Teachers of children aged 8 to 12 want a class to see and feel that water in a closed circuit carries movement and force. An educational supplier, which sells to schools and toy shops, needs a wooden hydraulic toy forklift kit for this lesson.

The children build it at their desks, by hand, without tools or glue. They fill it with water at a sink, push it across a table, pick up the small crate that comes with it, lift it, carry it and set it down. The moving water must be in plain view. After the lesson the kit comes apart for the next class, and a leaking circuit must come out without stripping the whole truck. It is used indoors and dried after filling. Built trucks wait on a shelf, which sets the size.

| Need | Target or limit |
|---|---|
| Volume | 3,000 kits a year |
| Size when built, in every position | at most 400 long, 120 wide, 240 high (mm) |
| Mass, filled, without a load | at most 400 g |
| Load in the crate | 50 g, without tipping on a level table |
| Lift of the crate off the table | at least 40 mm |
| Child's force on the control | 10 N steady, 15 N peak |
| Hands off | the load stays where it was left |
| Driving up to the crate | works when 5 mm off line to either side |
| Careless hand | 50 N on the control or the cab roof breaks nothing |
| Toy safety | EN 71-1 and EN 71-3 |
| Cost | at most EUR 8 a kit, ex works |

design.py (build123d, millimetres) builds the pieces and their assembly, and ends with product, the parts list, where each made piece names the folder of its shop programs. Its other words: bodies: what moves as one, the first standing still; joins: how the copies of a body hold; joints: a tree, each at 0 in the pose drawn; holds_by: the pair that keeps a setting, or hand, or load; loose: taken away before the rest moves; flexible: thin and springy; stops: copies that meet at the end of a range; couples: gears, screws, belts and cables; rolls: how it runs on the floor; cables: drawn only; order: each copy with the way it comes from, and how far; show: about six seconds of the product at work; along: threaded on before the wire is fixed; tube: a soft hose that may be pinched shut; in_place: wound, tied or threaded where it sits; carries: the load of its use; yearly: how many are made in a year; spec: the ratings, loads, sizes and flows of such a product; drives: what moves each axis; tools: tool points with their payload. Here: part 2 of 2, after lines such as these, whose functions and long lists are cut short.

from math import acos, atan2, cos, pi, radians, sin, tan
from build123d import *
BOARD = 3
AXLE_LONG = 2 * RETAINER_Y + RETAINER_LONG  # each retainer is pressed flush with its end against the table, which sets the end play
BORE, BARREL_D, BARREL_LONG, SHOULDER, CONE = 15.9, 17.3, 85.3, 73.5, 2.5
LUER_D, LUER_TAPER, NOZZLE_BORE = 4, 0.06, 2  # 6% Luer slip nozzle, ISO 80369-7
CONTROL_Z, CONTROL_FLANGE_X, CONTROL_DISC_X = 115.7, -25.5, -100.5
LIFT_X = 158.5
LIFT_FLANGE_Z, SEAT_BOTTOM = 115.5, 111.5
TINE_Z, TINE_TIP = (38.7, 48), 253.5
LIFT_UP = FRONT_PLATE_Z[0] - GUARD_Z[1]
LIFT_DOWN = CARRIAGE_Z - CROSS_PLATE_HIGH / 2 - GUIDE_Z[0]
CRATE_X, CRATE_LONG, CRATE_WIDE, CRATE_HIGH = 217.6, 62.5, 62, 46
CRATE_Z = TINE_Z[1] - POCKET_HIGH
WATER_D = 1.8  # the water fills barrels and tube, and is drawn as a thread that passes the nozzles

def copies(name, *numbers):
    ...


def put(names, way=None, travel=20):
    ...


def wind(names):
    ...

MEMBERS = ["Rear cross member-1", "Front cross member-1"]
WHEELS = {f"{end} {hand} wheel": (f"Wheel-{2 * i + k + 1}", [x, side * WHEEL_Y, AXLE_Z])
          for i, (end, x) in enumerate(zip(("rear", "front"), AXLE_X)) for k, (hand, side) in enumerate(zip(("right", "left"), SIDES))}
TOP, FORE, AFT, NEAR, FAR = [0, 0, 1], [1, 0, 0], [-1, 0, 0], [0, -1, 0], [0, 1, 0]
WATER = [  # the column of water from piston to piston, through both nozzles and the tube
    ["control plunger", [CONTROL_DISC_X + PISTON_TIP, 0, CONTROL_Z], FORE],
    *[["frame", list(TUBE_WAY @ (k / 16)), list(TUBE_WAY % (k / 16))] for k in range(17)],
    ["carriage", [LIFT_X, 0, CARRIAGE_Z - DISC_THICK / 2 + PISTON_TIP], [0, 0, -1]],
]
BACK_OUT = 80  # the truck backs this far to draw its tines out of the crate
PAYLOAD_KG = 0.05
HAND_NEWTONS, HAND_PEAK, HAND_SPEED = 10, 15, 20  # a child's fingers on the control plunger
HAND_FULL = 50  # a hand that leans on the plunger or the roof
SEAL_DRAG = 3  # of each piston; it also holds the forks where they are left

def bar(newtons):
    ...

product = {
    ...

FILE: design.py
    "cables": [{"d": WATER_D, "finish": "clear", "through": WATER}],
    "drives": [{"joint": "control", "by": ["Control barrel-1", "Control plunger-1"], "rated": HAND_NEWTONS - 2 * SEAL_DRAG, "peak": HAND_PEAK - 2 * SEAL_DRAG, "speed": HAND_SPEED}],
    "tools": [{"on": "Fork side-1", "at": [CRATE_X, 0, TINE_Z[1]], "payload_kg": PAYLOAD_KG}],  # midway between the tines
    "carries": [{"on": ["Crate floor-1"], "newtons": round(9.81 * PAYLOAD_KG, 1)}],
    "rolls": {"along": FORE, "wheels": [[name, copy] for name, (copy, _) in WHEELS.items()]},
    "order": [
        put(["Chassis side-2"]), put(MEMBERS, NEAR), put(["Chassis side-1"], NEAR), wind(copies("Chassis band", 1, 2)),
        {"group": "deck", "steps": [put(["Deck-1"]), put(copies("Housing side", 1, 2), TOP), put(copies("Housing pin", 1, 2), NEAR, 90)]},
        put(["@deck"], TOP), wind(copies("Deck band", 1, 2)),
        {"group": "rear axle", "steps": [put(["Axle-1"]), put(["Retainer-1"], NEAR), put(["Wheel-1"], FAR, AXLE_LONG), put(["Wheel spacer-1"], FAR, AXLE_LONG)]},
        {"group": "front axle", "steps": [put(["Axle-2"]), put(["Retainer-3"], NEAR), put(["Wheel-3"], FAR, AXLE_LONG), put(["Wheel spacer-3"], FAR, AXLE_LONG)]},
        put(["@rear axle"], NEAR, AXLE_LONG), put(["@front axle"], NEAR, AXLE_LONG),
        *[put(copies(name, 2, 4), FAR) for name in ("Wheel spacer", "Wheel", "Retainer")],
        {"group": "tail", "steps": [put(["Housing rear wall-1"]), put(["Tail piece-1"], NEAR), put(["Tail piece-2"], FAR)]},
        put(["@tail"], TOP, 70), put(["Housing front wall-1"], TOP, 70),
        {"group": "cradle", "steps": [put(["Cradle base-1"]), put(copies("Cradle upright", 1, 2, 3), TOP), wind(["Upright band-1"])]},
        put(["@cradle"], TOP), wind(copies("Cradle band", 1, 2)),
        {"group": "collars", "steps": [put(["Mast rear plate-1"]), put(copies("Barrel collar", 1, 2, 3), FORE), wind(["Collar band-1"])]},
        {"group": "mast", "steps": [  # built lying on one side; the cross plates then slide in through the guide slots
            put(["Mast side-2"]), put(["@collars"], NEAR, 45), put(["Brace tie-1"], NEAR, 45), put(["Mast side-1"], NEAR), wind(copies("Mast side band", 1, 2)),
            put(copies("Carriage cross plate", 1, 2), NEAR, 50), put(["Fork side-1"], NEAR), wind(["Fork band-1"]), put(["Fork side-2"], FAR), wind(["Fork band-2"])]},
        put(["@mast"], TOP, 40), wind(["Mast foot band-1"]),
        {"group": "cab", "steps": [put(["Windscreen bar-1"]), put(["Cab side-1"], NEAR), put(["Cab side-2"], FAR)]},
        put(["@cab"], TOP, 160), put(copies("Cab key", 1, 3), NEAR, 30), put(copies("Cab key", 2, 4), FAR, 30),
        put(["Plunger catch-1"], FORE, 40),
        # Syringes and tube are filled with 16 ml, bled and joined at the sink. They go into the open mast, cab and cradle as one sealed set, and come out so.
        put(["Lift barrel-1", "Lift plunger-1", "Lift piston-1"], FORE, 40), put(["Control barrel-1", "Control plunger-1", "Control piston-1"], TOP, 40),
        {"put": ["Tube-1"], "in_place": "threaded"},
        put(["Plunger catch-2"], FORE, 40), put(["Carriage front plate-1"], FORE, 80), wind(["Carriage band-1"]),
        put(["Barrel cap-1"], FORE), wind(["Barrel cap band-1"]), put(["Mast front plate-1"], FORE), wind(["Mast front band-1"]),
        put(["Cradle cap-1"], TOP), wind(["Cradle cap band-1"]), put(["Roof-1"], TOP), wind(["Roof band-1"]),
        {"group": "crate", "steps": [put(["Crate side-2"]), put(["Crate floor-1"], NEAR), put(copies("Crate end", 1, 2), NEAR, 65), put(["Crate side-1"], NEAR)]},
        put(["@crate"], FORE, 80),
    ],
    "show": [
        {"move": {"control": CRATE_Z}, "seconds": 1.2},
        {"move": {"roll": -BACK_OUT, "crate": BACK_OUT}, "seconds": 1.1},
        {"move": {"roll": 0, "crate": 0}, "seconds": 1.1},
        {"move": {"control": -LIFT_UP}, "seconds": 1.6},
        {"move": {"roll": BACK_OUT}, "seconds": 1.2},
    ],
    "spec": {
        "size": [354, AXLE_LONG, 217],
        "grams": 310,
        "work": [{"drive": "control", "by": "finger", "out": "lift", "travel": LIFT_UP + LIFT_DOWN, "newtons": 1.1}],  # carriage, crate and load
        "loads": [{"joint": "control", "newtons": HAND_FULL}, {"on": "Roof-1", "newtons": HAND_FULL, "way": [0, 0, -1]},
                  *[{"in": copy, "bar": bar(HAND_FULL)} for copy in ("Control barrel-1", "Tube-1", "Lift barrel-1")]],
        "flows": [{"of": "water", "bar": bar(HAND_PEAK), "in": [CONTROL_FLANGE_X + SHOULDER - BOARD, 0, CONTROL_Z], "out": [LIFT_X, 0, LIFT_FLANGE_Z + SHOULDER - 1], "bore": NOZZLE_BORE}],
    },
}
